We sell traditional furniture to homes and small hotels, and customers with little room keep asking for a Pembroke table: a small side table with a fixed centre, two drop leaves and a drawer at one end.
It stands by a chair or bed, closed for most of the day and opened for tea or a meal tray.

1. We need 300 a year, in batches of a few dozen.
2. The top stands 600 to 750 mm above the floor.
3. Leaves up, the top is at least 600 x 450 mm. Leaves down, the table is at most 450 mm wide. It is never deeper than 600 mm over all fittings, drawer shut.
4. One person carries it: 10 kg at most.
5. It carries 20 kg spread on the centre, or 5 kg anywhere on one raised leaf with the other down, without tipping or breaking.
6. One person raises or drops a leaf by hand. Whatever holds it up stows within the frame and stays put under load.
7. The seam beside a raised leaf is no wider than 1 mm. No hinge shows from above, leaf up or down.
8. If a leaf droops with age by up to 1 mm at its edge, the user can level it without tools.
9. The drawer takes an A4 pad and things 40 mm high, 3 kg in all. At two thirds open it stays level enough to use and moves with 25 N or less.
10. It will be dragged, loaded, over wooden floors and carpet, and must not scratch them.
11. It lives in rooms that are damp in summer and dry in the heating season. No unfinished edge or screw head shows on the outside.

The maker is a furniture workshop with joinery, machining, veneering, upholstery and finishing. It can buy from metal foundries, turners, sheet-metal and plastics firms, glass cutters and hardware dealers.

The designer's answer:

**What the loads come to**

1. I design for 200 N on the centre, 50 N on a leaf and 30 N in the drawer: the brief's 20, 5 and 3 kg, rounded up. The worst place for the leaf load is its outer edge.
2. Dragging loads the legs. Table, top load and drawer load come to 31 kg. If two legs carry it at a friction of 0.4, one foot sees 31 x 9.81 / 2 x 0.4 = 61 N sideways.

**How far a leaf may reach before the table tips**

3. The centre top is 356 mm wide and each leaf 174 mm, so the open top is 704 x 518 mm. The leaf's edge lies 191 mm outside the feet's centres. With one leaf hanging, the mass centre sits 154 mm inside the feet on the loaded side, so an 8 kg table tips at 8 x 154 / 191 = 6.4 kg. Leaves 250 mm wide would tip it at under 5 kg, below my design load.
4. Mass helps here but is capped at 10 kg. A 14 mm top keeps the table at 8 kg; 18 mm would add about 0.9 kg, half of it in the leaves.

**A seam that closes both ways**

5. A plain butt joint leaves a square step and bare hinges when the leaf hangs. I use a rule joint: a quarter-round of 8 mm radius on the top, and a cove of 8.5 mm on the leaf. The hinge pin sits at their common centre, 2.5 mm above the underside. The seam at the surface is 0.4 mm.
6. The leaf's lip over the cove is 3 mm thick. A 10 mm round with the same gap would leave 1 mm.
7. A solid 356 mm board moves about 3 mm across the grain for a 4-point moisture change (0.2% per point), and it cups. The cores are therefore 12 mm plywood with backing veneers, 13.4 mm in all, with mahogany lippings on every edge and a 0.6 mm walnut face veneer over both.

**Holding the leaf without losing the drawer**

8. Pull-out bars with 100 mm kept inside the frame would take 70 mm of drawer width on each side and leave no room for A4. Between the drawer and the kicker above it, 20 mm bars would cut its 53 mm inside height to 33 mm. A bracket that swings out of the side apron takes no drawer space.
9. The bracket is mahogany, 16 mm thick, and reaches 128 mm from its pivot, which is 113 mm past the hinge line. With the leaf's own 7.5 N it carries (50 x 174 + 7.5 x 87) / 105.5 = 89 N, about 120 mm from the pivot: 10.7 Nm.
10. It turns on a wooden knuckle: two bracket fingers between three of the apron, on a 6 mm steel pin. The bracket's fingers are 36.75 mm apart between centres, so each takes 10.7 / 0.03675 = 290 N. Splitting must be tested.
11. The bracket's top edge passes 4 mm under the leaf and climbs a 1:20 wedge. The leaf is level when the bracket stands square. Another 9 degrees lifts it 1 mm more at the bracket, up to a stop. The slope of 0.05 is well below the friction of waxed wood, so load does not push the bracket back.

**One thick apron for three jobs**

12. The side apron is 30 mm thick, like the legs. The bracket's recess is 16.5 mm deep and leaves 13.5 mm; an 18 mm apron would keep 1.5 mm. The inner face, flush with the legs, also guides the drawer.
13. Three 8 mm dowels at each end carry the bracket's twist. Half of 10.7 Nm over the 48 mm between outer dowels is about 110 N each. In the rear legs the dowels of the two aprons are staggered by 12 mm, which leaves 4 mm of wood between holes.

**Slim legs that get dragged**

14. Each leg is 30 mm square beside the apron and tapers on its two inner faces to 19.5 mm. At 60 N the worst stress in the taper is about 8 MPa (60 x 458 x 6 / 27.7³), low for mahogany.
15. A cast brass ferrule, 50 mm high, covers the end of the leg, and a nylon glide keeps the brass off the floor.

**A drawer that stays up when open**

16. The drawer is 280.5 mm wide in a 282 mm opening, and 260 x 400 x 53 mm inside. It slides on nylon tape. A kicker above holds its back down.
17. At 287 mm out with 30 N in it, and 10 N of its own, its back presses up with 40 x 80 / 135 = 24 N, and the drawer presses on the front end of the lower tapes with 64 N. At a friction of 0.2 the pull is 18 N.
18. Drawn right out, the loaded drawer would drop 4 kg on the user's feet. A beech catch, screwed behind the lower rail, stands 7 mm above it under the drawer's bottom. It meets the drawer's back at 378 mm, with 52 mm still in the frame. Unscrewed from beneath, it lets the drawer out. A 100 N tug bends the 8 mm of wood behind the back's groove with about 0.6 MPa (100 x 6 x 6 / (100 x 8²)). Near the stop a loaded drawer droops 8 mm and takes about 70 N to move.

**Making 300 a year**

- Cores: routed plywood. Seats have round corners, and pilots stop 2.9 mm short of the veneer.
- Lippings: sawn and routed. Both halves of the rule joint are measured from the underside.
- Face veneers: laser cut and pressed on as one sheet over core and lippings.
- Legs, aprons, rails, kicker, wedges and brackets: sawn or routed to shape, with dowel and pivot holes bored in jigs. Recess corners take the cutter's radius, and the bracket's grain runs along the arm.
- Runners, blocks, stops, drawer catch and beads: one section along the length, cut from strip. The catch is then bored and countersunk.
- Drawer: routed dovetails, with sockets rounded like the cutter.
- Ferrules: investment cast in brass, with a 1.75 mm wall and a tapered pocket.
- Knob and rose: turned from brass bar; the ring of dimples in the knob's face is milled.
- Bought: table hinges, pivot pins, screws, washer, dowels, felt pads, slide tape and glides.

**Order of assembly**

1. Lip and veneer the top and leaves, add wedges and pads, and join them with the hinges.
2. Glue each side apron and its runner between two legs.
3. Join the sides with the rear apron and lower rail. Drop in the upper rail and kicker, then add stops, corner blocks and tape.
4. Set in the brackets and press their pins in from above. The top then shuts the pins in.
5. Screw the top on from below, through side aprons and kicker.
6. Glue on ferrules, stick on glides, and slide in the finished drawer. Then screw the drawer catch behind the lower rail, from beneath the table.

**Check against the brief**

- 1, quantity: the processes suit batches of this size.
- 2, height: met, 680 mm.
- 3, size: met. Open 704 x 518 mm; closed 379 mm wide; 529 mm deep over the knob.
- 4, mass: met, 8 kg.
- 5, centre load: met. 200 N at mid-span gives about 1 MPa in the core.
- 5, leaf load: tipping is met, at 6.4 kg on the edge. Splitting of the fingers and sag at a leaf's corner are to be tested. A person leaning on a leaf will tip the table. Before release the centre must be wider, the leaves narrower and the brackets fit for the higher load, and the table must pass the trade's stability test. Until then safety for a leaning person is missed. The test's load on a leaf has to be found, then widths that bear it with at most 450 mm closed and at least 600 mm open, and a bracket, knuckle and hinges to match. The model has none of this yet.
- 6, leaf support: met. It folds flush into the apron. It can swing 9 degrees past square, which users may notice.
- 7, seam: met, 0.4 mm, and the joint covers the hinges from above.
- 8, levelling: met, about 1.6 mm at the leaf's edge.
- 9, drawer: the room is met. Two thirds open, the play under the kicker lets the front droop 2 mm. The 18 N pull rests on an assumed friction and is to be tested. The catch stops the drawer at 378 mm, so it can't be drawn out onto the user's feet.
- 10, dragging: the stress in the legs is low. The leg joints, the glides' adhesive and floor marking are to be tested.
- 11, look: met; lippings cover the core edges and the screws go in from below or inside. The hinge screws in a raised leaf can be seen from beneath it. Seasonal movement is to be tested.

design.py (build123d, millimetres) builds the pieces and their assembly, and ends with product, the parts list, where each made piece names the folder of its shop programs. Its other words: bodies: what moves as one, the first standing still; joins: how the copies of a body hold; joints: a tree, each at 0 in the pose drawn; stops: copies that meet at the end of a range; order: each copy with the way it comes from, and how far; show: about six seconds of the product at work; carries: the load of its use; yearly: how many are made in a year; spec: the ratings, loads, sizes and flows of such a product.

FILE: design.py
"""Pembroke table: a centre top, two drop leaves on rule joints, two swing brackets and a drawer."""
from math import atan, cos, degrees, radians, sin, tan

from build123d import *


HEIGHT, TOP_T, TOP_D = 680, 14, 518
SEAM_X, LEAF_W, SEAM_GAP = 178, 174, 0.4
VENEER_T, VENEER_R, EDGE_R = 0.6, 0.4, 1
CORE_T = TOP_T - VENEER_T
CORNER_R, CORNER_STEP = 33, 5
CORNER_CENTRE = (LEAF_W - CORNER_STEP - CORNER_R, TOP_D / 2 - CORNER_STEP - CORNER_R)
NOTCH_R = 2  # the cutter's radius in the leaf's notches
RULE_R, RULE_GAP = 8, 0.5  # the stock cutter that leaves a shoulder above a stock hinge
END_LIP, OUTER_LIP = 15, 45
RULE_LIP, COVE_LIP = 8, 14  # to either side of the hinge line
CORE_X, CORE_D, OUTER_X = SEAM_X - RULE_LIP, TOP_D - 2 * END_LIP, LEAF_W - OUTER_LIP
LEAF_CORE_W, LEAF_CORE_X = OUTER_X - COVE_LIP, (OUTER_X + COVE_LIP) / 2
UNDER = HEIGHT - TOP_T

FRAME_W, FRAME_D, APRON_H = 342, 500, 93
LEG, LEG_FOOT = 30, 19.5
RAIL_T = 12
REAR_T = 18
SPAN_X, SPAN_Y = FRAME_W - 2 * LEG, FRAME_D - 2 * LEG
LEG_X, LEG_Y = (FRAME_W - LEG) / 2, (FRAME_D - LEG) / 2
FIT, ROOM = 0.2, 0.5  # play in glued joints; play where pieces run, or go in between others
CUTTER_R = 4  # corners of routed recesses and housings

# Frame joints and inner pieces
DOWEL_L, DOWEL_IN_LEG, DOWEL_AIR = 40, 19, 1
APRON_DOWEL, APRON_DOWEL_INSET = 8, 10
HIGH_DROPS, LOW_DROPS = (16, 40, 64), (28, 52, 76)  # at an apron's two ends, so that the dowels pass each other in a leg
RAIL_DOWEL, RAIL_DOWEL_YS = 6, (-7, 7)
DOWEL_HOLE = DOWEL_L - DOWEL_IN_LEG + DOWEL_AIR
HIGH_DOWELS, LOW_DOWELS = ([(LEG / 2 - APRON_DOWEL_INSET, -drop) for drop in drops] for drops in (HIGH_DROPS, LOW_DROPS))
LEG_RAIL_DOWELS = [(y, RAIL_T / 2 - APRON_H) for y in RAIL_DOWEL_YS]
TAIL_ANGLE, TAIL_R = 14, 1.5
TAIL_SEAT, SOCKET_EASE = 1, 2  # a tail's corners seat just inside its socket's round end; the socket's chamfer clears its root
RAIL_TAIL_ROOT, RAIL_TAIL_L = 10, 12
RUNNER_L, RUNNER_W, TONGUE = SPAN_Y - 2 * ROOM, 16, 6
RUNNER_SECTION = [(0, -RAIL_T), (RUNNER_W, -RAIL_T), (RUNNER_W, 0), (FIT - TONGUE, 0), (FIT - TONGUE, FIT - TONGUE), (0, FIT - TONGUE)]
KICKER_W, KICKER_LAP = 40, 10
KICKER_L = SPAN_Y + LEG - REAR_T + 2 * KICKER_LAP
KICKER_Y = (LEG - REAR_T) / 2
BLOCK, BLOCK_H, BLOCK_LAND = 40, 60, 6
BLOCK_SECTION = [(0, 0), (BLOCK, 0), (BLOCK, BLOCK_LAND), (BLOCK_LAND, BLOCK), (0, BLOCK)]

# Screws up through the side aprons and the kicker into the top
TOP_SCREW, TOP_SCREW_L, TOP_SCREW_SEAT, TOP_SCREW_Y = 4, 20, 10, 165
TOP_PILOT, SCREW_CLEAR, SCREW_BORE, PILOT_DEPTH = 2.8, 4.5, 10, 10.5
TOP_SCREW_YS = (-TOP_SCREW_Y, TOP_SCREW_Y)
TOP_SCREWS = [(x, middle + y) for x, middle in ((-LEG_X, 0), (0, KICKER_Y), (LEG_X, 0)) for y in TOP_SCREW_YS]
KICKER_HOLES = [(x, 0) for x in TOP_SCREW_YS]
KICKER_SINK = 2 * (TOP_SCREW + RAIL_T - TOP_SCREW_SEAT)

# Stock table hinges for 3 mm countersunk wood screws: flat on the screw side, the whole knuckle sunk in the top
HINGE_SCREW, HINGE_SCREW_L, HINGE_PILOT = 3, 10, 2.1
KNUCKLE, PLATE_T, HINGE_PIN = 5, 1.5, 2.5
TABLE_HINGE_L, SHORT_PLATE, LONG_PLATE, TABLE_HINGE_Y = 32, 32, 45, 200
TABLE_HINGE_YS = (-TABLE_HINGE_Y, TABLE_HINGE_Y)
SHORT_HOLES = [(-16, -10), (-16, 10), (-27, 0)]
LONG_HOLES = [(23, -10), (23, 10), (37, 0)]
PIN_UP = KNUCKLE / 2  # pin above the underside, at the centre of the rule joint
PAD_D, PAD_T, PAD_X, PAD_Y = 15, 4, 84, 190  # felt pads keep the hanging leaf off the legs

# Bracket (from its pivot and the top's underside) and its recess (from the apron's middle and top edge)
BRACKET_T, BRACKET_FOOT = 16, 43
BRACKET_L, BRACKET_DROP, BRACKET_NOSE = 128, 4, 14  # it swings clear under top and leaf
BRACKET_COVE = [(53, -51), (78, -32)]
GRIP_R, GRIP_DEPTH = 12, 9  # finger hollow in its back
RECESS_H, RECESS_DEPTH, RECESS_FOOT, RECESS_END = 74, BRACKET_T + ROOM, -59, -148
RECESS_CUSP, RECESS_BELLY = (-65, -60), (-109, -48)
BRACKET_H = RECESS_H - ROOM

# Knuckle joint: two fingers of the bracket between three of the apron
FINGER, BARREL_R, SLOT_L, SLOT_R = RECESS_H / 4, BRACKET_T / 2, 12, 2.5
PIVOT_X, PIVOT_Y = FRAME_W / 2 - BARREL_R, -10
PIVOT_D, PIVOT_L, PIVOT_DEPTH = 6, 80, 82  # steel pin through all five
PIVOT_TIGHT, PIVOT_FREE = 5.9, 6.1  # its holes in apron and bracket

# Wedge under each leaf: the bracket runs up it until the leaf is level, and can go on to its stop
WEDGE_X, WEDGE_W, WEDGE_THIN, WEDGE_SLOPE, WEDGE_STOP = 98, 18, 2, 1 / 20, 12
OVERTRAVEL = 9  # degrees past square
WEDGE_START = BARREL_R - (BRACKET_DROP - WEDGE_THIN) / WEDGE_SLOPE
WEDGE_END = BRACKET_L * sin(radians(OVERTRAVEL)) + BARREL_R * cos(radians(OVERTRAVEL))
WEDGE_THICK = WEDGE_THIN + (WEDGE_END - WEDGE_START) * WEDGE_SLOPE

SIDE_GAP, HEAD_GAP = 0.75, 1.7
TAPE_W, TAPE_T, TAPE_L, TAPE_SETBACK = 12, 0.8, 420, 8  # slide tape on runners and kicker, behind the bead
DRAWER_W, DRAWER_H = SPAN_X - 2 * SIDE_GAP, APRON_H - 2 * RAIL_T - TAPE_T - HEAD_GAP
DRAWER_L, FRONT_T, BACK_T, SIDE_T = 430, 18, 12, 10
SIDE_L = DRAWER_L - FRONT_T - BACK_T
TAIL_ROOT, TAIL_L, TAIL_PITCH = 8, 8, 22
TAIL_YS = (-TAIL_PITCH, 0, TAIL_PITCH)
BOTTOM_T, GROOVE_DEPTH = 4, 4
GROOVE_W = BOTTOM_T + 2 * FIT
BOTTOM_L = SIDE_L + 2 * (GROOVE_DEPTH - ROOM)
BOTTOM_W = DRAWER_W - 2 * (SIDE_T - GROOVE_DEPTH + ROOM)
STOP_L = FRAME_D - REAR_T - DRAWER_L
CATCH_L, CATCH_H, CATCH_T = 100, 19, TOP_SCREW_SEAT  # behind the lower rail, held by the same screws as the top
CATCH_SCREW_XS = (-35, 35)
DRAWER_OUT = DRAWER_L - BACK_T - CATCH_T - LEG  # the drawer's back meets the catch
BEAD_T, BEAD_SEAT, BEAD_PROUD = 3, 6, 2

KNOB_D, KNOB_H, KNOB_RIM_R, KNOB_BACK_R, DOME_R = 22, 17, 2, 1, 30
STEM_D, STEM_L = 9, 5.5
KNOB_RINGS, PEARL_RING = [(9, 0.3), (5, 0.3), (2.5, 0.7)], (7, 0.4)  # radius and depth
PEARLS, PEARL_D = 20, 2
KNOB_THREAD, KNOB_TAP, KNOB_CORE, KNOB_BORE = 4, 10, 3.3, 12  # M4
ROSE_D, ROSE_T, ROSE_SEAT_D, ROSE_STEP, ROSE_BEAD = 21, 3, 14, 1, 1.5
WASHER_D, WASHER_BORE, WASHER_T, KNOB_SCREW_L, PAN_H = 9, 4.3, 0.8, 30, 3.1
FERRULE_H, FERRULE_TOP, FERRULE_FOOT, FERRULE_R = 50, 19, 16.5, 1.5
RIM, RIM_H, RIM_R = 22, 2.5, 1
FOOT_R, FERRULE_TAPER = 0.8, (FERRULE_TOP - FERRULE_FOOT) / FERRULE_H
CUP, CUP_R, CUP_DEPTH, FLOOR_R, VENT_D = 15.5, 0.6, 48, 0.5, 5  # it tapers like the outside; air and glue leave by the vent
TIP, TIP_L = CUP - 2 * FIT, CUP_DEPTH - 1  # the leg's end, on the same taper
GLIDE_D, GLIDE_H = 14, 2
LEG_L = UNDER - GLIDE_H - FERRULE_H  # down to the ferrule
FOOT_OFFSET = (LEG - LEG_FOOT) / 2  # only the two inner faces taper

ON = (Align.CENTER, Align.CENTER, Align.MIN)
BELOW = (Align.CENTER, Align.CENTER, Align.MAX)
BOTH, FLIP = [Rot(0, 0, 0), Rot(0, 0, 180)], Rot(180, 0, 0)
TAIL_DOWN = Plane((0, 0, 0), x_dir=(0, -1, 0), z_dir=(1, 0, 0))


def plate_seat(start, end, room=ROOM, corner=CUTTER_R):
    """Outline of a table hinge's seat, between two distances from the pin."""
    with BuildSketch() as seat:
        with Locations(((start + end) / 2, 0)):
            RectangleRounded(end - start + 2 * room, TABLE_HINGE_L + 2 * room, corner)
    return seat.sketch


def hinge_seats(start, end, depth, **sizes):
    """Outline and depth of a seat at each table hinge, from the hinge line."""
    return [(Pos(0, y) * plate_seat(start, end, **sizes), depth) for y in TABLE_HINGE_YS]


def top_seats():
    return [(Pos(SEAM_X, 0) * seat, depth) for seat, depth in hinge_seats(-SHORT_PLATE, 0, PLATE_T)]


def rule_seats():
    return hinge_seats(-RULE_LIP - CUTTER_R, RULE_R + CUTTER_R, PLATE_T + ROOM)


def knuckle_slots():
    return hinge_seats(-KNUCKLE / 2, KNUCKLE / 2, KNUCKLE + ROOM, room=2 * ROOM, corner=NOTCH_R)


def cove_seats():
    return hinge_seats(0, COVE_LIP + CUTTER_R, PLATE_T)


def leaf_seats():
    return hinge_seats(COVE_LIP - CUTTER_R, LONG_PLATE, PLATE_T)


def make_top():
    with BuildPart() as top:
        Box(2 * CORE_X, CORE_D, CORE_T, align=ON)
        for side in BOTH:
            for outline, depth in top_seats():
                extrude(side * outline, depth, mode=Mode.SUBTRACT)
            with Locations(*[side * Pos(SEAM_X + x, y0 + y) for y0 in TABLE_HINGE_YS for x, y in SHORT_HOLES]):
                Hole(HINGE_PILOT / 2, PILOT_DEPTH)
        with Locations(*TOP_SCREWS):
            Hole(TOP_PILOT / 2, PILOT_DEPTH)
    return top.part


def make_leaf():
    with BuildPart() as leaf:
        with Locations((LEAF_CORE_X, 0)):
            Box(LEAF_CORE_W, CORE_D, CORE_T, align=ON)
        for outline, depth in leaf_seats():
            extrude(outline, depth, mode=Mode.SUBTRACT)
        with Locations(*[(x, y0 + y) for y0 in TABLE_HINGE_YS for x, y in LONG_HOLES]):
            Hole(HINGE_PILOT / 2, PILOT_DEPTH)
    return leaf.part


def joint_strip(start, end):
    """A lipping along the hinge line, its ends eased underneath."""
    with BuildPart() as strip:
        with Locations(((start + end) / 2, 0)):
            Box(end - start, TOP_D, CORE_T, align=ON)
        fillet(strip.edges().filter_by(Axis.X).group_by(Axis.Z)[0], EDGE_R)
    return strip.part


def make_rule_lipping():
    # The round runs on past the pin's level to the underside, so that the cove clears its lower edge
    with BuildPart() as lipping:
        add(joint_strip(-RULE_LIP, RULE_R))
        with BuildSketch(Plane.XZ), Locations((0, PIN_UP)):
            Rectangle(RULE_R, 2 * TOP_T, align=(Align.MIN, Align.CENTER))
            Circle(RULE_R, mode=Mode.SUBTRACT)
        extrude(amount=TOP_D, both=True, mode=Mode.SUBTRACT)
        for outline, depth in rule_seats() + knuckle_slots():
            extrude(outline, depth, mode=Mode.SUBTRACT)
    return lipping.part


def make_cove_lipping():
    with BuildPart() as lipping:
        add(joint_strip(SEAM_GAP, COVE_LIP))
        with BuildSketch(Plane.XZ):
            with Locations((0, PIN_UP)):
                Circle(RULE_R + RULE_GAP)
            Rectangle(2 * (RULE_R + RULE_GAP), 2 * PIN_UP)
        extrude(amount=TOP_D, both=True, mode=Mode.SUBTRACT)
        for outline, depth in cove_seats():
            extrude(outline, depth, mode=Mode.SUBTRACT)
    return lipping.part


def end_lipping(length):
    """Glued on at y = 0."""
    with BuildPart() as lipping:
        Box(length, END_LIP, CORE_T, align=(Align.CENTER, Align.MIN, Align.MIN))
        fillet(lipping.edges().filter_by(Axis.X).group_by(Axis.Y)[-1].sort_by(Axis.Z)[0], EDGE_R)
    return lipping.part


def make_top_end_lipping():
    return end_lipping(2 * CORE_X)


def make_leaf_end_lipping():
    return end_lipping(LEAF_CORE_W)


def leaf_outline(start):
    """The leaf in plan, outward from that distance to the hinge line."""
    x, y = CORNER_CENTRE
    with BuildSketch() as plan:
        with BuildLine():
            Polyline((start, 0), (start, TOP_D / 2), (x, TOP_D / 2), (x, y + CORNER_R))
            CenterArc((x, y), CORNER_R, 0, 90)
            Polyline((x + CORNER_R, y), (LEAF_W, y), (LEAF_W, 0), (start, 0))
        make_face()
        fillet([v for v in plan.vertices() if abs((Vector(v) - Vector(x, y)).length - CORNER_R) < 0.1], NOTCH_R)
        mirror(about=Plane.XZ)
    return plan.sketch


def make_outer_lipping():
    with BuildPart() as lipping:
        extrude(leaf_outline(OUTER_X), CORE_T, dir=(0, 0, 1))
        fillet([e for e in lipping.edges().group_by(Axis.Z)[0] if e.center().X > OUTER_X + 1], EDGE_R)
    return lipping.part


def make_top_veneer():
    with BuildPart() as veneer:
        Box(2 * SEAM_X, TOP_D, VENEER_T, align=ON)
        fillet(veneer.edges().group_by(Axis.Z)[-1].filter_by(Axis.X), VENEER_R)
    return veneer.part


def make_leaf_veneer():
    with BuildPart() as veneer:
        extrude(leaf_outline(SEAM_GAP), VENEER_T, dir=(0, 0, 1))
        fillet([e for e in veneer.edges().group_by(Axis.Z)[-1] if e.center().X > 1], VENEER_R)
    return veneer.part


def make_wedge():
    with BuildPart() as wedge:
        with BuildSketch(Plane.YZ):
            Polygon((WEDGE_START, 0), (WEDGE_START, -WEDGE_THIN), (WEDGE_END, -WEDGE_THICK), (WEDGE_END, 0), align=None)
            with Locations((WEDGE_END, 0)):
                Rectangle(WEDGE_STOP, WEDGE_STOP, align=(Align.MIN, Align.MAX))
        extrude(amount=WEDGE_W)
    return wedge.part


def tail_tip(root, length):
    return root + 2 * length * tan(radians(TAIL_ANGLE))


def dovetail_socket(root, length, thickness):
    """For a board of that thickness. Along z, open on y = 0 and rounded like the cutters toward +y."""
    flat, mouth = thickness / 2 - TAIL_SEAT, root + 2 * SOCKET_EASE
    with BuildPart() as socket:
        for near, far, depth in (root, tail_tip(root, length), length), (mouth, root, SOCKET_EASE):
            with BuildSketch(Plane.XZ):
                Polygon((-near / 2, 0), (near / 2, 0), (far / 2, depth), (-far / 2, depth), align=None)
            extrude(amount=-flat)
            with Locations((0, flat)):
                Cone(near / 2, far / 2, depth, 180, align=(Align.CENTER, Align.MIN, Align.MIN))
    return socket.part


def tails_outline(span, width, places, root, length):
    """A board with tails at both ends, for sockets of these sizes."""
    root, length = root - FIT, length - FIT
    tip = tail_tip(root, length)
    with BuildSketch() as plan:
        Rectangle(span, width)
        with Locations(*BOTH), Locations(*[(span / 2, y) for y in places]):
            Polygon((0, -root / 2), (length, -tip / 2), (length, tip / 2), (0, root / 2), align=None)
    return plan.sketch


def dovetailed(span, width, thickness, *tails):
    """The tails are half as thick, flush with the face on z = 0, and are routed with the board flat."""
    with BuildPart() as board:
        with BuildSketch() as plan:
            add(tails_outline(span, width, *tails))
            fillet([v for v in plan.vertices() if abs(v.X) < span / 2 + FIT and abs(v.Y) < width / 2 - FIT], TAIL_R)
        extrude(amount=thickness / 2)
        Box(span, width, thickness, align=ON)
    return board.part


def leg_blank(dowels):
    """Hangs from z = 0, its plumb outer faces toward +x and +y; the -y face takes an apron."""
    half = LEG / 2
    side = [(half, 0), (-half, 0), (-half, -APRON_H), (half - LEG_FOOT, -LEG_L), (half, -LEG_L)]
    with BuildPart() as leg:
        for plane, mode in (Plane.XZ, Mode.ADD), (Plane.YZ, Mode.INTERSECT):
            with BuildSketch(plane):
                Polygon(*side, align=None)
            extrude(amount=half, both=True, mode=mode)
        for down in 0, TIP_L:
            with BuildSketch(Plane((FOOT_OFFSET, FOOT_OFFSET, -LEG_L - down))):
                Rectangle(TIP - down * FERRULE_TAPER, TIP - down * FERRULE_TAPER)
        loft()
        with Locations(Plane.XZ.offset(half)), Locations(*dowels):
            Hole(APRON_DOWEL / 2, DOWEL_IN_LEG + DOWEL_AIR)
    return leg.part


def make_rear_leg():
    with BuildPart() as leg:
        add(leg_blank(LOW_DOWELS))
        with Locations(Plane.YZ.offset(-LEG / 2)), Locations(*HIGH_DOWELS):
            Hole(APRON_DOWEL / 2, DOWEL_IN_LEG + DOWEL_AIR)
    return leg.part


def railed_leg(dowels):
    """Its -x face takes the two front rails."""
    with BuildPart() as leg:
        add(leg_blank(dowels))
        with Locations(Plane.YZ.offset(-LEG / 2)), Locations(*LEG_RAIL_DOWELS):
            Hole(RAIL_DOWEL / 2, DOWEL_IN_LEG + DOWEL_AIR)
        with Locations(TAIL_DOWN.offset(-LEG / 2)):
            add(dovetail_socket(RAIL_TAIL_ROOT, RAIL_TAIL_L, RAIL_T), mode=Mode.SUBTRACT)
    return leg.part


def make_left_front_leg():
    return railed_leg(LOW_DOWELS)


def make_right_front_leg():
    return mirror(railed_leg(HIGH_DOWELS), Plane((0, 0, 0), z_dir=(1, -1, 0)))


def apron_dowels(length):
    return [(x, -drop, -APRON_DOWEL_INSET) for x, drops in ((-length / 2, HIGH_DROPS), (length / 2, LOW_DROPS)) for drop in drops]


def apron_blank(length, thickness):
    """Top edge on y = 0, show face on z = 0."""
    with BuildPart() as apron:
        Box(length, APRON_H, thickness, align=(Align.CENTER, Align.MAX, Align.MAX))
        with Locations(*[Location(at, (0, 90, 0)) for at in apron_dowels(length)]):
            Hole(APRON_DOWEL / 2, DOWEL_HOLE)
    return apron.part


def recess_outline():
    """Leaves the knuckle's fingers standing, follows the bracket's foot, then opens into a scoop for the hand."""
    over, tip, root = 2 * CUTTER_R, PIVOT_Y - BARREL_R, PIVOT_Y + SLOT_L
    with BuildSketch() as recess:
        with BuildLine():
            Polyline((RECESS_END, 0), (RECESS_END, over), (tip, over), (tip, -FINGER), (root, -FINGER), (root, -2 * FINGER), (tip, -2 * FINGER),
                     (tip, -3 * FINGER), (root, -3 * FINGER), (root, -RECESS_H), (RECESS_FOOT, -RECESS_H), RECESS_CUSP)
            ThreePointArc(RECESS_CUSP, RECESS_BELLY, (RECESS_END, 0))
        make_face()
        fillet(recess.vertices().group_by(Axis.X)[-1], SLOT_R)
        fillet(recess.vertices().group_by(Axis.Y)[0].sort_by(Axis.X)[0], CUTTER_R)
    return recess.sketch


def make_side_apron():
    """As thick as the legs, so that its inner face guides the drawer."""
    with BuildPart() as apron:
        add(apron_blank(SPAN_Y, LEG))
        extrude(recess_outline(), RECESS_DEPTH, dir=(0, 0, -1), mode=Mode.SUBTRACT)
        face_edges = apron.edges().filter_by(Axis.Y).group_by(Axis.Z)[-1]
        fillet(face_edges.filter_by_position(Axis.X, PIVOT_Y - SLOT_L, PIVOT_Y), BARREL_R)
        with Locations(Location((PIVOT_Y, 0, -BARREL_R), (90, 0, 0))):
            Hole(PIVOT_TIGHT / 2, PIVOT_DEPTH)
        with Locations((0, RAIL_T - APRON_H, -LEG)):  # groove for the runner
            Box(SPAN_Y, TONGUE, TONGUE, align=(Align.CENTER, Align.MAX, Align.MIN), mode=Mode.SUBTRACT)
        with Locations(*[Location((x, -TOP_SCREW_SEAT, -LEG / 2), (90, 0, 0)) for x in TOP_SCREW_YS]):
            Cylinder(SCREW_BORE / 2, APRON_H, align=ON, mode=Mode.SUBTRACT)  # screw pockets
            CounterSinkHole(SCREW_CLEAR / 2, TOP_SCREW, counter_sink_angle=90)
    return apron.part


def housing():
    """Outline of the kicker's housing, centred on the edge that it enters."""
    with BuildSketch() as seat:
        RectangleRounded(KICKER_W + FIT, 2 * (KICKER_LAP + ROOM), CUTTER_R)
    return seat.sketch


def make_rear_apron():
    with BuildPart() as apron:
        add(apron_blank(SPAN_X, REAR_T))
        with BuildSketch(Plane.XZ), Locations((0, -REAR_T)):
            add(housing())
        extrude(amount=TONGUE, mode=Mode.SUBTRACT)
    return apron.part


def make_upper_rail():
    with BuildPart() as rail:
        add(FLIP * dovetailed(SPAN_X, LEG, RAIL_T, [0], RAIL_TAIL_ROOT, RAIL_TAIL_L))
        extrude(Pos(0, LEG / 2) * housing(), -TONGUE, mode=Mode.SUBTRACT)
    return rail.part

def make_lower_rail():
    with BuildPart() as rail:
        Box(SPAN_X, LEG, RAIL_T)
        with Locations(Plane.XZ.offset(-LEG / 2)), Locations(*[(x, 0) for x in CATCH_SCREW_XS]):
            Hole(TOP_PILOT / 2, PILOT_DEPTH)
        with Locations(*BOTH), Locations(Plane.YZ.offset(SPAN_X / 2)), Locations(*[(y, 0) for y in RAIL_DOWEL_YS]):
            Hole(RAIL_DOWEL / 2, DOWEL_HOLE)
    return rail.part


def kicker_outline():
    with BuildSketch() as plan:
        RectangleRounded(KICKER_L, KICKER_W, CUTTER_R)
    return plan.sketch


def make_kicker():
    # Underside up; keeps the open drawer from tipping
    with BuildPart() as kicker:
        extrude(kicker_outline(), -RAIL_T)
        with Locations(*BOTH), Locations((KICKER_L / 2, 0)):
            Box(2 * (KICKER_LAP + ROOM), KICKER_W, RAIL_T - TONGUE, align=BELOW, mode=Mode.SUBTRACT)
        with Locations(*KICKER_HOLES):
            CounterSinkHole(SCREW_CLEAR / 2, KICKER_SINK / 2, counter_sink_angle=90)
    return kicker.part


def make_runner():
    # Tongued into the side apron
    with BuildPart() as runner:
        with BuildSketch(Plane.YZ):
            Polygon(*RUNNER_SECTION, align=None)
        extrude(amount=RUNNER_L / 2, both=True)
    return runner.part


def make_corner_block():
    # Glue block in a rear corner
    with BuildPart() as block:
        with BuildSketch():
            Polygon(*BLOCK_SECTION, align=None)
        extrude(amount=-BLOCK_H)
    return block.part

def make_drawer_stop():
    # Lies on the runner and butts against the rear apron
    with BuildPart() as stop:
        Box(RUNNER_W, STOP_L, RAIL_T, align=ON)
    return stop.part


def bracket_outline():
    """The upper finger rests on the apron's middle one; all others have room."""
    heel, first, second = -BARREL_R, -FINGER - ROOM, -3 * FINGER - ROOM
    with BuildSketch() as side:
        with BuildLine():
            Polyline((BRACKET_L, -BRACKET_NOSE), (BRACKET_L, -BRACKET_DROP), (SLOT_L, -BRACKET_DROP), (SLOT_L, first), (heel, first), (heel, -2 * FINGER),
                     (SLOT_L, -2 * FINGER), (SLOT_L, second), (heel, second), (heel, -BRACKET_H), (BRACKET_FOOT, -BRACKET_H))
            cove = ThreePointArc((BRACKET_FOOT, -BRACKET_H), *BRACKET_COVE)
            TangentArc(cove @ 1, (BRACKET_L, -BRACKET_NOSE), tangent=cove % 1)
        make_face()
        fillet(side.vertices().group_by(Axis.X)[1].sort_by(Axis.Y)[:-1], SLOT_R)
    return side.sketch


def make_bracket():
    """Pivots about y; its back, toward +z, folds against the apron."""
    with BuildPart() as bracket:
        extrude(bracket_outline(), BARREL_R, both=True)
        with BuildSketch(Plane.XZ):
            SlotCenterPoint((BRACKET_L, 0), (0, 0), BRACKET_T)
        extrude(amount=BRACKET_H, mode=Mode.INTERSECT)
        with Locations(Plane.XZ):
            Hole(PIVOT_FREE / 2, BRACKET_H)
        with Locations((*BRACKET_COVE[1], BARREL_R)):
            Hole(GRIP_R, GRIP_DEPTH)
    return bracket.part


def drawer_end(thickness):
    """Front or back, its inner face on z = 0."""
    with BuildPart() as end:
        Box(DRAWER_W, DRAWER_H, thickness, align=ON)
        with Locations(*BOTH), Locations(*[Location((DRAWER_W / 2, y), 90) for y in TAIL_YS]):
            add(dovetail_socket(TAIL_ROOT, TAIL_L, SIDE_T), mode=Mode.SUBTRACT)
        with Locations((0, -TAIL_PITCH)):
            Box(DRAWER_W, GROOVE_W, GROOVE_DEPTH, align=ON, mode=Mode.SUBTRACT)
    return end.part


def make_drawer_front():
    with BuildPart() as front:
        add(drawer_end(FRONT_T))
        with BuildSketch(Plane.XY.offset(FRONT_T)):  # rebate for the cockbead
            Rectangle(DRAWER_W, DRAWER_H)
            Rectangle(DRAWER_W - 2 * BEAD_T, DRAWER_H - 2 * BEAD_T, mode=Mode.SUBTRACT)
        extrude(amount=-BEAD_SEAT, mode=Mode.SUBTRACT)
        Hole(SCREW_CLEAR / 2)
    return front.part


def make_drawer_back():
    return drawer_end(BACK_T)


def make_drawer_catch():
    """Its face on z = 0 lies against the lower rail, whose middle is at y = 0; its top stands up in the drawer's way."""
    with BuildPart() as catch:
        with Locations((0, -RAIL_T / 2)):
            Box(CATCH_L, CATCH_H, CATCH_T, align=(Align.CENTER, Align.MIN, Align.MIN))
        with Locations(*[(x, 0, CATCH_T) for x in CATCH_SCREW_XS]):
            CounterSinkHole(SCREW_CLEAR / 2, TOP_SCREW, counter_sink_angle=90)
    return catch.part


def make_drawer_side():
    """Outer face on z = 0; both ends alike, so it serves left and right."""
    with BuildPart() as side:
        add(dovetailed(SIDE_L, DRAWER_H, SIDE_T, TAIL_YS, TAIL_ROOT, TAIL_L))
        with Locations((0, -TAIL_PITCH, SIDE_T)):
            Box(DRAWER_L, GROOVE_W, GROOVE_DEPTH, align=BELOW, mode=Mode.SUBTRACT)
    return side.part


def make_drawer_bottom():
    with BuildPart() as bottom:
        Box(BOTTOM_W, BOTTOM_L, BOTTOM_T, align=ON)
    return bottom.part


def bead_section():
    with BuildSketch() as section:
        Rectangle(BEAD_T, BEAD_SEAT + BEAD_PROUD - BEAD_T / 2, align=(Align.MAX, Align.MIN))
        with Locations((-BEAD_T / 2, BEAD_SEAT + BEAD_PROUD - BEAD_T / 2)):
            Circle(BEAD_T / 2)
    return section.sketch


def bead(length):
    """A mitred cockbead, its outer face on y = 0."""
    with BuildPart() as strip:
        extrude(Plane.YZ * bead_section(), length / 2, both=True)
        with BuildSketch():
            Polygon((length / 2, 0), (-length / 2, 0), (0, -length / 2), align=None)
        extrude(amount=FRONT_T, mode=Mode.INTERSECT)
    return strip.part


def make_long_bead():
    return bead(DRAWER_W)


def make_short_bead():
    return bead(DRAWER_H)


def dome(r):
    """Height of the knob's face at a radius."""
    return KNOB_H - DOME_R + (DOME_R**2 - r**2) ** 0.5


def knob_profile():
    rim, stem = KNOB_D / 2, STEM_D / 2
    cove = rim - stem - KNOB_BACK_R
    with BuildSketch() as half:
        with BuildLine():
            Polyline((0, KNOB_H), (0, 0), (stem, 0), (stem, STEM_L))
            CenterArc((stem + cove, STEM_L), cove, 90, 90)
            CenterArc((stem + cove, STEM_L + cove + KNOB_BACK_R), KNOB_BACK_R, -90, 90)
            Line((rim, STEM_L + cove + KNOB_BACK_R), (rim, dome(rim)))
            RadiusArc((0, KNOB_H), (rim, dome(rim)), DOME_R)
        make_face()
        fillet(half.vertices().group_by(Axis.X)[-1].sort_by(Axis.Y)[-1], KNOB_RIM_R)
    return half.sketch


def make_knob():
    with BuildPart() as knob:
        revolve(Plane.XZ * knob_profile().face())
        for r, depth in KNOB_RINGS:
            with Locations((0, 0, dome(r) - depth + PEARL_D / 2)):
                Torus(r, PEARL_D / 2, mode=Mode.SUBTRACT)
        r, depth = PEARL_RING
        with Locations((0, 0, dome(r) - depth + PEARL_D / 2)), PolarLocations(r, PEARLS):
            Sphere(PEARL_D / 2, mode=Mode.SUBTRACT)
        Hole(KNOB_THREAD / 2, KNOB_TAP)
        Hole(KNOB_CORE / 2, KNOB_BORE)
    return knob.part


def rose_profile():
    bore, seat, rim = SCREW_CLEAR / 2, ROSE_SEAT_D / 2, ROSE_D / 2
    land = ROSE_T - ROSE_STEP
    with BuildSketch() as half:
        with BuildLine():
            Polyline((seat, ROSE_T), (bore, ROSE_T), (bore, 0), (rim, 0), (rim, land - ROSE_BEAD))
            CenterArc((rim - ROSE_BEAD, land - ROSE_BEAD), ROSE_BEAD, 0, 90)
            Polyline((rim - ROSE_BEAD, land), (seat + ROSE_STEP, land), (seat, ROSE_T))
        make_face()
    return half.sketch


def make_rose():
    with BuildPart() as rose:
        revolve(Plane.XZ * rose_profile().face())
    return rose.part


def ferrule_cup():
    """The room inside a ferrule."""
    with BuildPart() as cup:
        for down in 0, CUP_DEPTH:
            with BuildSketch(Plane.XY.offset(FERRULE_H - down)):
                RectangleRounded(CUP - down * FERRULE_TAPER, CUP - down * FERRULE_TAPER, CUP_R)
        loft()
        fillet(cup.edges().group_by(Axis.Z)[0], FLOOR_R)
        Cylinder(VENT_D / 2, FERRULE_H, align=ON)
    return cup.part


def make_ferrule():
    with BuildPart() as ferrule:
        for z, size in (0, FERRULE_FOOT), (FERRULE_H, FERRULE_TOP):
            with BuildSketch(Plane.XY.offset(z)):
                RectangleRounded(size, size, FERRULE_R)
        loft()
        fillet(ferrule.edges().group_by(Axis.Z)[0], FOOT_R)
        with BuildPart() as rim:
            with BuildSketch(Plane.XY.offset(FERRULE_H)):
                RectangleRounded(RIM, RIM, FERRULE_R)
            extrude(amount=-RIM_H)
            fillet(rim.edges().filter_by(Plane.XY), RIM_R)
        add(ferrule_cup(), mode=Mode.SUBTRACT)
    return ferrule.part


def hinge_plate(reach, holes):
    """Half of a bought table hinge: pin along y, screw heads on z = PIN_UP; the plate toward -x carries the pin."""
    fixed, pitch = reach < 0, TABLE_HINGE_L / 5
    with BuildPart() as plate:
        with BuildSketch(Plane.XY.offset(PIN_UP)) as plan:
            with Locations((reach / 2, 0)):
                Rectangle(abs(reach), TABLE_HINGE_L)
            fillet(plan.vertices().group_by(Axis.X)[0 if fixed else -1], CUTTER_R)
        extrude(amount=-PLATE_T)
        Cylinder(KNUCKLE / 2, TABLE_HINGE_L, rotation=(90, 0, 0))
        with Locations(*[(0, k * pitch) for k in ((-1, 1) if fixed else (-2, 0, 2))]):
            Box(KNUCKLE + 2 * ROOM, pitch + 0.1, 2 * KNUCKLE, mode=Mode.SUBTRACT)
        Cylinder(HINGE_PIN / 2 + (0 if fixed else 0.03), TABLE_HINGE_L, rotation=(90, 0, 0), mode=Mode.ADD if fixed else Mode.SUBTRACT)
        with Locations(*[(x, y, PIN_UP) for x, y in holes]):
            CounterSinkHole(0.55 * HINGE_SCREW, HINGE_SCREW, counter_sink_angle=90)
    return plate.part


def make_table_hinge_short_plate():
    return hinge_plate(-SHORT_PLATE, SHORT_HOLES)


def make_table_hinge_long_plate():
    return hinge_plate(LONG_PLATE, LONG_HOLES)


def make_pivot_pin():
    with BuildPart() as pin:
        Cylinder(PIVOT_D / 2, PIVOT_L, align=ON)
        chamfer(pin.edges().filter_by(GeomType.CIRCLE), PIVOT_D / 10)
    return pin.part


def make_felt_pad():
    with BuildPart() as pad:
        Cylinder(PAD_D / 2, PAD_T, align=BELOW)
    return pad.part


def make_slide_tape():
    with BuildPart() as tape:
        Box(TAPE_W, TAPE_L, TAPE_T, align=ON)
    return tape.part


def wood_screw(d, length):
    with BuildPart() as screw:
        with BuildSketch(Plane.XZ):
            Polygon((0, 0), (0, -length), (0.1, -length), (d / 2, 1.2 * d - length), (d / 2, -d / 2), (d, 0), align=None)
        revolve()
        with PolarLocations(0, 2, angular_range=180):
            Box(d, d / 5, d / 2, mode=Mode.SUBTRACT)
    return screw.part


def make_hinge_screw():
    return wood_screw(HINGE_SCREW, HINGE_SCREW_L)


def make_top_screw():
    return wood_screw(TOP_SCREW, TOP_SCREW_L)


def dowel(d, flutes):
    with BuildPart() as pin:
        Cylinder(d / 2, DOWEL_L)
        chamfer(pin.edges().filter_by(GeomType.CIRCLE), 1)
        with PolarLocations(d / 2, flutes, 180 / flutes):
            Cylinder(0.4, DOWEL_L, mode=Mode.SUBTRACT)
    return pin.part


def make_apron_dowel():
    return dowel(APRON_DOWEL, 16)


def make_rail_dowel():
    return dowel(RAIL_DOWEL, 12)


def make_knob_screw():
    with BuildPart() as screw:
        Cylinder(KNOB_THREAD, PAN_H, align=ON)
        fillet(screw.edges().sort_by(Axis.Z)[-1], PAN_H / 2)
        Cylinder(KNOB_THREAD / 2, KNOB_SCREW_L, align=BELOW)
    return screw.part


def make_washer():
    with BuildPart() as washer:
        Cylinder(WASHER_D / 2, WASHER_T, align=ON)
        Hole(WASHER_BORE / 2)
    return washer.part


def make_glide():
    with BuildPart() as glide:
        Cylinder(GLIDE_D / 2, GLIDE_H, align=BELOW)
        fillet(glide.edges().sort_by(Axis.Z)[0], GLIDE_H / 2)
    return glide.part


# Places. The left side is the right side turned half round
RAIL_Z = UNDER - APRON_H + RAIL_T
FRONT_Y, REAR_Y = -FRAME_D / 2, FRAME_D / 2 - REAR_T
FACING_FRONT, FACING_RIGHT = Location(Plane.XZ), Location(Plane.YZ)
INTO_LEG = Location((DOWEL_IN_LEG - DOWEL_L / 2, 0, 0), (0, 90, 0))

if __name__ == "__main__":
    legs = [Location((x * LEG_X, y * LEG_Y, UNDER), turn) for x, y, turn in ((1, 1, 0), (-1, 1, 90), (-1, -1, 180), (1, -1, 270))]
    feet = [leg * Pos(FOOT_OFFSET, FOOT_OFFSET, GLIDE_H - UNDER) for leg in legs]
    aprons = [side * Pos(FRAME_W / 2, 0, UNDER) * FACING_RIGHT for side in BOTH]
    rear = Pos(0, FRAME_D / 2, UNDER) * BOTH[1] * FACING_FRONT
    lower = Pos(0, -LEG_Y, RAIL_Z - RAIL_T / 2)
    dowels = [board * Location(at, 0 if at[0] > 0 else 180) for board, length in zip(aprons + [rear], (SPAN_Y, SPAN_Y, SPAN_X)) for at in apron_dowels(length)]
    table_hinges = [side * Pos(SEAM_X, y, UNDER + PIN_UP) * FLIP for side in BOTH for y in TABLE_HINGE_YS]
    leaves = [side * Pos(SEAM_X, 0, UNDER) for side in BOTH]
    pivots = [side * Pos(PIVOT_X, PIVOT_Y, UNDER) for side in BOTH]
    box = Pos(0, FRONT_Y + FRONT_T + SIDE_L / 2, RAIL_Z + TAPE_T + DRAWER_H / 2)
    front = box * Pos(0, -SIDE_L / 2) * FACING_FRONT
    catch = lower * Pos(0, LEG / 2) * BOTH[1] * FACING_FRONT
    tapes = [((DRAWER_W - SIDE_T) / 2 - ROOM, RAIL_Z), ((KICKER_W - TAPE_W) / 2, UNDER - RAIL_T - TAPE_T)]
    hinge_screw, top_screw = make_hinge_screw(), make_top_screw()
    apron_dowel, rail_dowel = make_apron_dowel(), make_rail_dowel()

    assembly = Compound(children=[
        Pos(0, 0, UNDER) * make_top(),  # Top-1
        *[end * Pos(0, CORE_D / 2, UNDER) * make_top_end_lipping() for end in BOTH],  # Top end lipping
        *[place * make_rule_lipping() for place in leaves],  # Rule lipping
        Pos(0, 0, UNDER + CORE_T) * make_top_veneer(),  # Top veneer-1
        *[place * make_leaf() for place in leaves],  # Leaf
        *[place * make_cove_lipping() for place in leaves],  # Cove lipping
        *[place * make_outer_lipping() for place in leaves],  # Outer lipping
        *[place * Pos(LEAF_CORE_X, 0) * end * Pos(0, CORE_D / 2) * make_leaf_end_lipping() for place in leaves for end in BOTH],  # Leaf end lipping
        *[place * Pos(0, 0, CORE_T) * make_leaf_veneer() for place in leaves],  # Leaf veneer
        *[place * Pos(WEDGE_X, PIVOT_Y) * make_wedge() for place in leaves],  # Wedge
        *[place * Pos(PAD_X, y) * make_felt_pad() for place in leaves for y in (-PAD_Y, PAD_Y)],  # Felt pad
        *[place * make_rear_leg() for place in legs[:2]],  # Rear leg
        legs[2] * make_left_front_leg(),  # Left front leg-1
        legs[3] * make_right_front_leg(),  # Right front leg-1
        *[place * make_ferrule() for place in feet],  # Ferrule
        *[place * make_glide() for place in feet],  # Glide
        *[place * make_side_apron() for place in aprons],  # Side apron
        rear * make_rear_apron(),  # Rear apron-1
        Pos(0, -LEG_Y, UNDER) * make_upper_rail(),  # Upper rail-1
        lower * make_lower_rail(),  # Lower rail-1
        *[place * INTO_LEG * apron_dowel for place in dowels],  # Apron dowel
        *[lower * side * Pos(SPAN_X / 2, y) * INTO_LEG * rail_dowel for side in BOTH for y in RAIL_DOWEL_YS],  # Rail dowel
        *[side * Location((SPAN_X / 2, 0, RAIL_Z), 90) * make_runner() for side in BOTH],  # Runner
        Location((0, KICKER_Y, UNDER - RAIL_T), 90) * FLIP * make_kicker(),  # Kicker-1
        *[Location((x * SPAN_X / 2, REAR_Y, UNDER), turn) * make_corner_block() for x, turn in ((1, 180), (-1, 270))],  # Corner block
        *[Pos(x * (SPAN_X - RUNNER_W) / 2, REAR_Y - STOP_L / 2, RAIL_Z) * make_drawer_stop() for x in (1, -1)],  # Drawer stop
        *[Pos(s * x, FRONT_Y + TAPE_SETBACK + TAPE_L / 2, z) * make_slide_tape() for x, z in tapes for s in (1, -1)],  # Slide tape
        *[place * FACING_FRONT * make_bracket() for place in pivots],  # Bracket
        *[place * Pos(0, 0, -PIVOT_DEPTH) * make_pivot_pin() for place in pivots],  # Pivot pin
        *[place * make_table_hinge_short_plate() for place in table_hinges],  # Table hinge short plate
        *[place * make_table_hinge_long_plate() for place in table_hinges],  # Table hinge long plate
        *[place * Pos(x, y, PIN_UP) * hinge_screw for place in table_hinges for x, y in SHORT_HOLES],  # Hinge screw
        *[place * Pos(x, y, PIN_UP) * hinge_screw for place in table_hinges for x, y in LONG_HOLES],  # Hinge screw
        *[Pos(x, y, UNDER - TOP_SCREW_SEAT) * FLIP * top_screw for x, y in TOP_SCREWS],  # Top screw
        *[catch * Pos(x, 0, CATCH_T) * top_screw for x in CATCH_SCREW_XS],  # Top screw
        front * make_drawer_front(),  # Drawer front-1
        box * BOTH[1] * Pos(0, -SIDE_L / 2) * FACING_FRONT * make_drawer_back(),  # Drawer back-1
        *[box * side * Pos(-DRAWER_W / 2, 0) * FACING_RIGHT * make_drawer_side() for side in BOTH],  # Drawer side
        box * Pos(0, 0, -TAIL_PITCH - GROOVE_W / 2) * make_drawer_bottom(),  # Drawer bottom-1
        catch * make_drawer_catch(),  # Drawer catch-1
        *[front * side * Pos(0, DRAWER_H / 2, FRONT_T - BEAD_SEAT) * make_long_bead() for side in BOTH],  # Long bead
        *[front * side * Location((DRAWER_W / 2, 0, FRONT_T - BEAD_SEAT), -90) * make_short_bead() for side in BOTH],  # Short bead
        front * Pos(0, 0, FRONT_T) * make_rose(),  # Rose-1
        front * Pos(0, 0, FRONT_T + ROSE_T) * make_knob(),  # Knob-1
        front * FLIP * make_washer(),  # Washer-1
        front * FLIP * Pos(0, 0, WASHER_T) * make_knob_screw(),  # Knob screw-1
    ])


def copies(name, first, last):
    return [f"{name}-{n}" for n in range(first, last + 1)]


def put(names, way, travel=40):
    return {"put": names, "from": way, "travel": travel}


def made(material, finish, *names):
    return {name: {"folder": name.lower().replace(" ", "_"), "material": material, "finish": finish} for name in names}


UP, DOWN, FORE, AFT, RIGHT, LEFT = [0, 0, 1], [0, 0, -1], [0, -1, 0], [0, 1, 0], [1, 0, 0], [-1, 0, 0]
LEAF_LIFT = -round(degrees(atan(SEAM_GAP / (TOP_T - PIN_UP))), 1)  # the rule joint's shoulders meet
LEAF_DROP = 90 + round(degrees(atan((SEAM_X - FRAME_W / 2 - PIN_UP - PAD_T) / (PAD_X + PAD_D / 2))), 1)  # the pads meet the apron
BRACKET_FOLD = 90 + round(degrees(atan(ROOM / BRACKET_L)), 1)  # its nose meets the floor of the recess
TABLE_HINGE = {"bought": "table hinge 32 x 77 x 1.5, steel, 5 mm knuckle rolled to the back, round corners, 6 screws",
               "material": "steel DC01", "finish": "blackened steel"}
LEGS = ["Rear leg-1", "Rear leg-2", "Left front leg-1", "Right front leg-1"]
BEADS = copies("Long bead", 1, 2) + copies("Short bead", 1, 2)

bodies = {"frame": [], "drawer": ["Drawer front-1", "Drawer back-1", "Drawer side-1", "Drawer side-2", "Drawer bottom-1",
                                  *BEADS, "Rose-1", "Knob-1", "Washer-1", "Knob screw-1"]}
joints = [{"name": "drawer", "type": "slide", "on": "frame", "moves": "drawer", "at": [0, FRONT_Y, RAIL_Z], "axis": FORE,
           "range": [0, DRAWER_OUT]}]

stops = [{"joint": "drawer", "at": 0, "between": ["Drawer back-1", "Drawer stop-1"]},
         {"joint": "drawer", "at": DRAWER_OUT, "between": ["Drawer back-1", "Drawer catch-1"]}]
glued = [(leg, f"Ferrule-{n}") for n, leg in enumerate(LEGS, 1)] + [(f"Ferrule-{n}", f"Glide-{n}") for n in range(1, 5)]
glued += [("Top veneer-1", "Top-1"), ("Kicker-1", "Upper rail-1"), ("Kicker-1", "Rear apron-1")] + [(strip, "Drawer front-1") for strip in BEADS]
groups, bracket_steps = [], []
top_steps = [{"put": ["Top-1"]}, put(["Top end lipping-1"], AFT), put(["Top end lipping-2"], FORE),
             put(["Rule lipping-1"], RIGHT), put(["Rule lipping-2"], LEFT), put(["Top veneer-1"], UP)]

for n, s, hand, front_leg in (1, 1, "right", "Right front leg-1"), (2, -1, "left", "Left front leg-1"):
    apron, rear_leg, leaf, bracket = f"Side apron-{n}", f"Rear leg-{n}", f"Leaf-{n}", f"Bracket-{n}"
    out, inward = [s, 0, 0], [-s, 0, 0]
    ends = copies("Apron dowel", 6 * n - 5, 6 * n - 3), copies("Apron dowel", 6 * n - 2, 6 * n)
    fore_dowels, aft_dowels = ends[::s]
    cross_dowels, rail_dowels = copies("Apron dowel", 10 + 3 * n, 12 + 3 * n), copies("Rail dowel", 2 * n - 1, 2 * n)
    short, long = (copies(f"Table hinge {kind} plate", 2 * n - 1, 2 * n) for kind in ("short", "long"))
    rule, cove, outer, veneer, wedge = (f"{name}-{n}" for name in ("Rule lipping", "Cove lipping", "Outer lipping", "Leaf veneer", "Wedge"))
    lippings, pads = (copies(name, 2 * n - 1, 2 * n) for name in ("Leaf end lipping", "Felt pad"))
    on_leaf = [cove, outer, *lippings, veneer, wedge, *pads]
    # Hinge screws are counted in the top, then the leaves
    in_top, in_leaf = copies("Hinge screw", 6 * n - 5, 6 * n), copies("Hinge screw", 6 * n + 7, 6 * n + 12)

    bodies[f"{hand} leaf"], bodies[f"{hand} bracket"] = [leaf, *on_leaf, *long, *in_leaf], [bracket]
    # The raised leaf rests by its wedge on the bracket; the wedge is too flat to push the bracket back
    joints += [{"name": f"{hand} bracket", "type": "hinge", "on": "frame", "moves": f"{hand} bracket", "at": [s * PIVOT_X, s * PIVOT_Y, UNDER - 2 * FINGER],
                "axis": DOWN, "range": [-OVERTRAVEL, BRACKET_FOLD], "after": {f"{hand} leaf": LEAF_LIFT}},
               {"name": f"{hand} leaf", "type": "hinge", "on": "frame", "moves": f"{hand} leaf", "at": [s * SEAM_X, 0, UNDER + PIN_UP],
                "axis": [0, s, 0], "range": [LEAF_LIFT, LEAF_DROP], "after": {f"{hand} bracket": BRACKET_FOLD}, "holds_by": [wedge, bracket]}]
    stops += [{"joint": f"{hand} bracket", "at": -OVERTRAVEL, "between": [bracket, wedge]},
              {"joint": f"{hand} bracket", "at": BRACKET_FOLD, "between": [bracket, apron]},
              {"joint": f"{hand} leaf", "at": LEAF_LIFT, "between": [cove, rule]},
              {"joint": f"{hand} leaf", "at": LEAF_DROP, "between": [pads[0], apron]}]
    glued += [(piece, leaf) for piece in on_leaf] + [(lipping, veneer) for lipping in (cove, outer, *lippings)]
    glued += [(lipping, piece) for lipping in (rule, f"Top end lipping-{n}") for piece in ("Top-1", "Top veneer-1")]
    glued += [(end, lipping) for end in lippings for lipping in (cove, outer)] + [(end, rule) for end in copies("Top end lipping", 1, 2)]
    glued += [(f"Slide tape-{n}", under) for under in (f"Runner-{n}", "Lower rail-1")]
    glued += [(f"Slide tape-{n + 2}", over) for over in ("Kicker-1", "Upper rail-1")]
    for pins, leg, board in (fore_dowels, front_leg, apron), (aft_dowels, rear_leg, apron), (cross_dowels, rear_leg, "Rear apron-1"), (rail_dowels, front_leg, "Lower rail-1"):
        glued += [(pin, piece) for pin in pins for piece in (leg, board)] + [(leg, board)]
    glued += [("Upper rail-1", front_leg), (f"Runner-{n}", apron), (f"Drawer stop-{n}", f"Runner-{n}"), (f"Drawer stop-{n}", apron),
              (f"Corner block-{n}", apron), (f"Corner block-{n}", "Rear apron-1"),
              (f"Drawer side-{n}", "Drawer front-1"), (f"Drawer side-{n}", "Drawer back-1")]
    groups += [{"group": f"{hand} leaf", "steps": [
                   {"put": [leaf]}, put(lippings[:1], [0, s, 0]), put(lippings[1:], [0, -s, 0]), put([cove], inward), put([outer], out),
                   put([veneer], UP), put([wedge, *pads], DOWN)]},
               {"group": f"{hand} side", "steps": [
                   {"put": [apron]}, put([f"Runner-{n}"], inward),
                   put(fore_dowels, FORE), put(aft_dowels, AFT), put([front_leg], FORE), put([rear_leg], AFT), put(cross_dowels + rail_dowels, inward)]}]
    bracket_steps += [put([bracket], out), put([f"Pivot pin-{n}"], UP, 100)]
    top_steps += [put([f"@{hand} leaf"], out), put([short[0], long[0]], DOWN), put([short[1], long[1]], DOWN), put(in_top + in_leaf, DOWN)]

product = {
    "name": "Pembroke drop-leaf side table",
    "yearly": 300,
    "pieces": {
        **made("plywood", "mahogany", "Top", "Leaf"),
        **made("walnut", "mahogany", "Top veneer", "Leaf veneer"),
        **made("mahogany", "mahogany", "Rear leg", "Left front leg", "Right front leg", "Side apron", "Rear apron",
               "Upper rail", "Lower rail", "Bracket", "Wedge", "Drawer front"),
        **made("mahogany", "mahogany", "Rule lipping", "Top end lipping", "Cove lipping", "Outer lipping", "Leaf end lipping"),
        **made("beech", "beech", "Runner", "Kicker", "Corner block", "Drawer stop", "Drawer catch"),
        **made("maple", "maple", "Drawer side", "Drawer back"),
        **made("plywood", "maple", "Drawer bottom"),
        **made("walnut", "rosewood", "Long bead", "Short bead"),
        **made("brass CC754S", "brass", "Ferrule"),
        **made("brass C360", "brass", "Rose", "Knob"),
        "Table hinge short plate": TABLE_HINGE, "Table hinge long plate": TABLE_HINGE,
        "Pivot pin": {"bought": f"ISO2338 {PIVOT_D}x{PIVOT_L}"},
        "Hinge screw": {"bought": f"WOOD {HINGE_SCREW}x{HINGE_SCREW_L}"},
        "Top screw": {"bought": f"WOOD {TOP_SCREW}x{TOP_SCREW_L}"},
        "Knob screw": {"bought": f"ISO7045 M{KNOB_THREAD}x{KNOB_SCREW_L}"},
        "Washer": {"bought": f"ISO7089 M{KNOB_THREAD}"},
        "Felt pad": {"bought": f"self-adhesive felt pad {PAD_D} x {PAD_T}", "material": "felt", "finish": "brown felt"},
        "Slide tape": {"bought": f"self-adhesive nylon drawer slide tape {TAPE_W} x {TAPE_T}, {TAPE_L} long", "material": "PA6", "finish": "black plastic"},
        "Glide": {"bought": f"self-adhesive nylon furniture glide {GLIDE_D} x {GLIDE_H}", "material": "PA6", "finish": "black plastic"},
        "Apron dowel": {"bought": f"wood dowel {APRON_DOWEL} x {DOWEL_L}, beech, fluted", "material": "beech", "finish": "beech"},
        "Rail dowel": {"bought": f"wood dowel {RAIL_DOWEL} x {DOWEL_L}, beech, fluted", "material": "beech", "finish": "beech"},
    },
    "bodies": bodies,
    "joins": [[a, b, "glue"] for a, b in glued] + [[f"Pivot pin-{n}", f"Side apron-{n}", "press"] for n in (1, 2)],
    "joints": joints,
    "stops": stops,
    "order": [
        *groups,
        {"group": "top", "steps": top_steps},
        {"group": "drawer", "steps": [
            {"put": ["Drawer front-1"]}, put(["Drawer bottom-1"], AFT), put(["Drawer back-1"], AFT),
            put(["Drawer side-1"], LEFT), put(["Drawer side-2"], RIGHT), put(BEADS[:2], FORE), put(BEADS[2:], FORE),
            put(["Washer-1"], AFT), put(["Rose-1"], FORE), put(["Knob-1"], FORE), put(["Knob screw-1"], AFT)]},
        {"put": ["@right side"]}, put(["Rear apron-1", "Lower rail-1"], LEFT), put(["@left side"], LEFT),
        put(["Upper rail-1"], UP), put(["Kicker-1"], UP), put(copies("Drawer stop", 1, 2), UP, 100), put(copies("Corner block", 1, 2), UP, 80),
        put(copies("Slide tape", 1, 4), FORE, DRAWER_L + 20),
        *bracket_steps, put(["@top"], UP), put(copies("Top screw", 1, 6), DOWN, 110),
        put(copies("Ferrule", 1, 4), DOWN, 60), put(copies("Glide", 1, 4), DOWN), put(["@drawer"], FORE, DRAWER_L + 20),
        put(["Drawer catch-1"], DOWN), put(copies("Top screw", 7, 8), AFT),
    ],
    "show": [
        {"move": {"drawer": 300}, "seconds": 1}, {"move": {"drawer": 0}, "seconds": 1},
        {"move": {"right bracket": BRACKET_FOLD, "left bracket": BRACKET_FOLD}, "seconds": 0.8},
        {"move": {"right leaf": LEAF_DROP, "left leaf": LEAF_DROP}, "seconds": 1.3}, {"move": {"right leaf": 0, "left leaf": 0}, "seconds": 1.3},
        {"move": {"right bracket": 0, "left bracket": 0}, "seconds": 0.8},
    ],
    "carries": [{"on": ["Top-1"], "newtons": 200}, {"on": ["Leaf-1"], "newtons": 50}, {"on": ["Leaf-2"], "newtons": 50},
                {"on": ["Drawer bottom-1"], "newtons": 30}],
    "spec": {"size": [2 * (SEAM_X + LEAF_W), None, HEIGHT], "grams": 8000,
             "loads": [{"on": "Outer lipping-1", "newtons": 50, "way": DOWN, "at": [SEAM_X + LEAF_W - 10, 0, HEIGHT]}]},
}
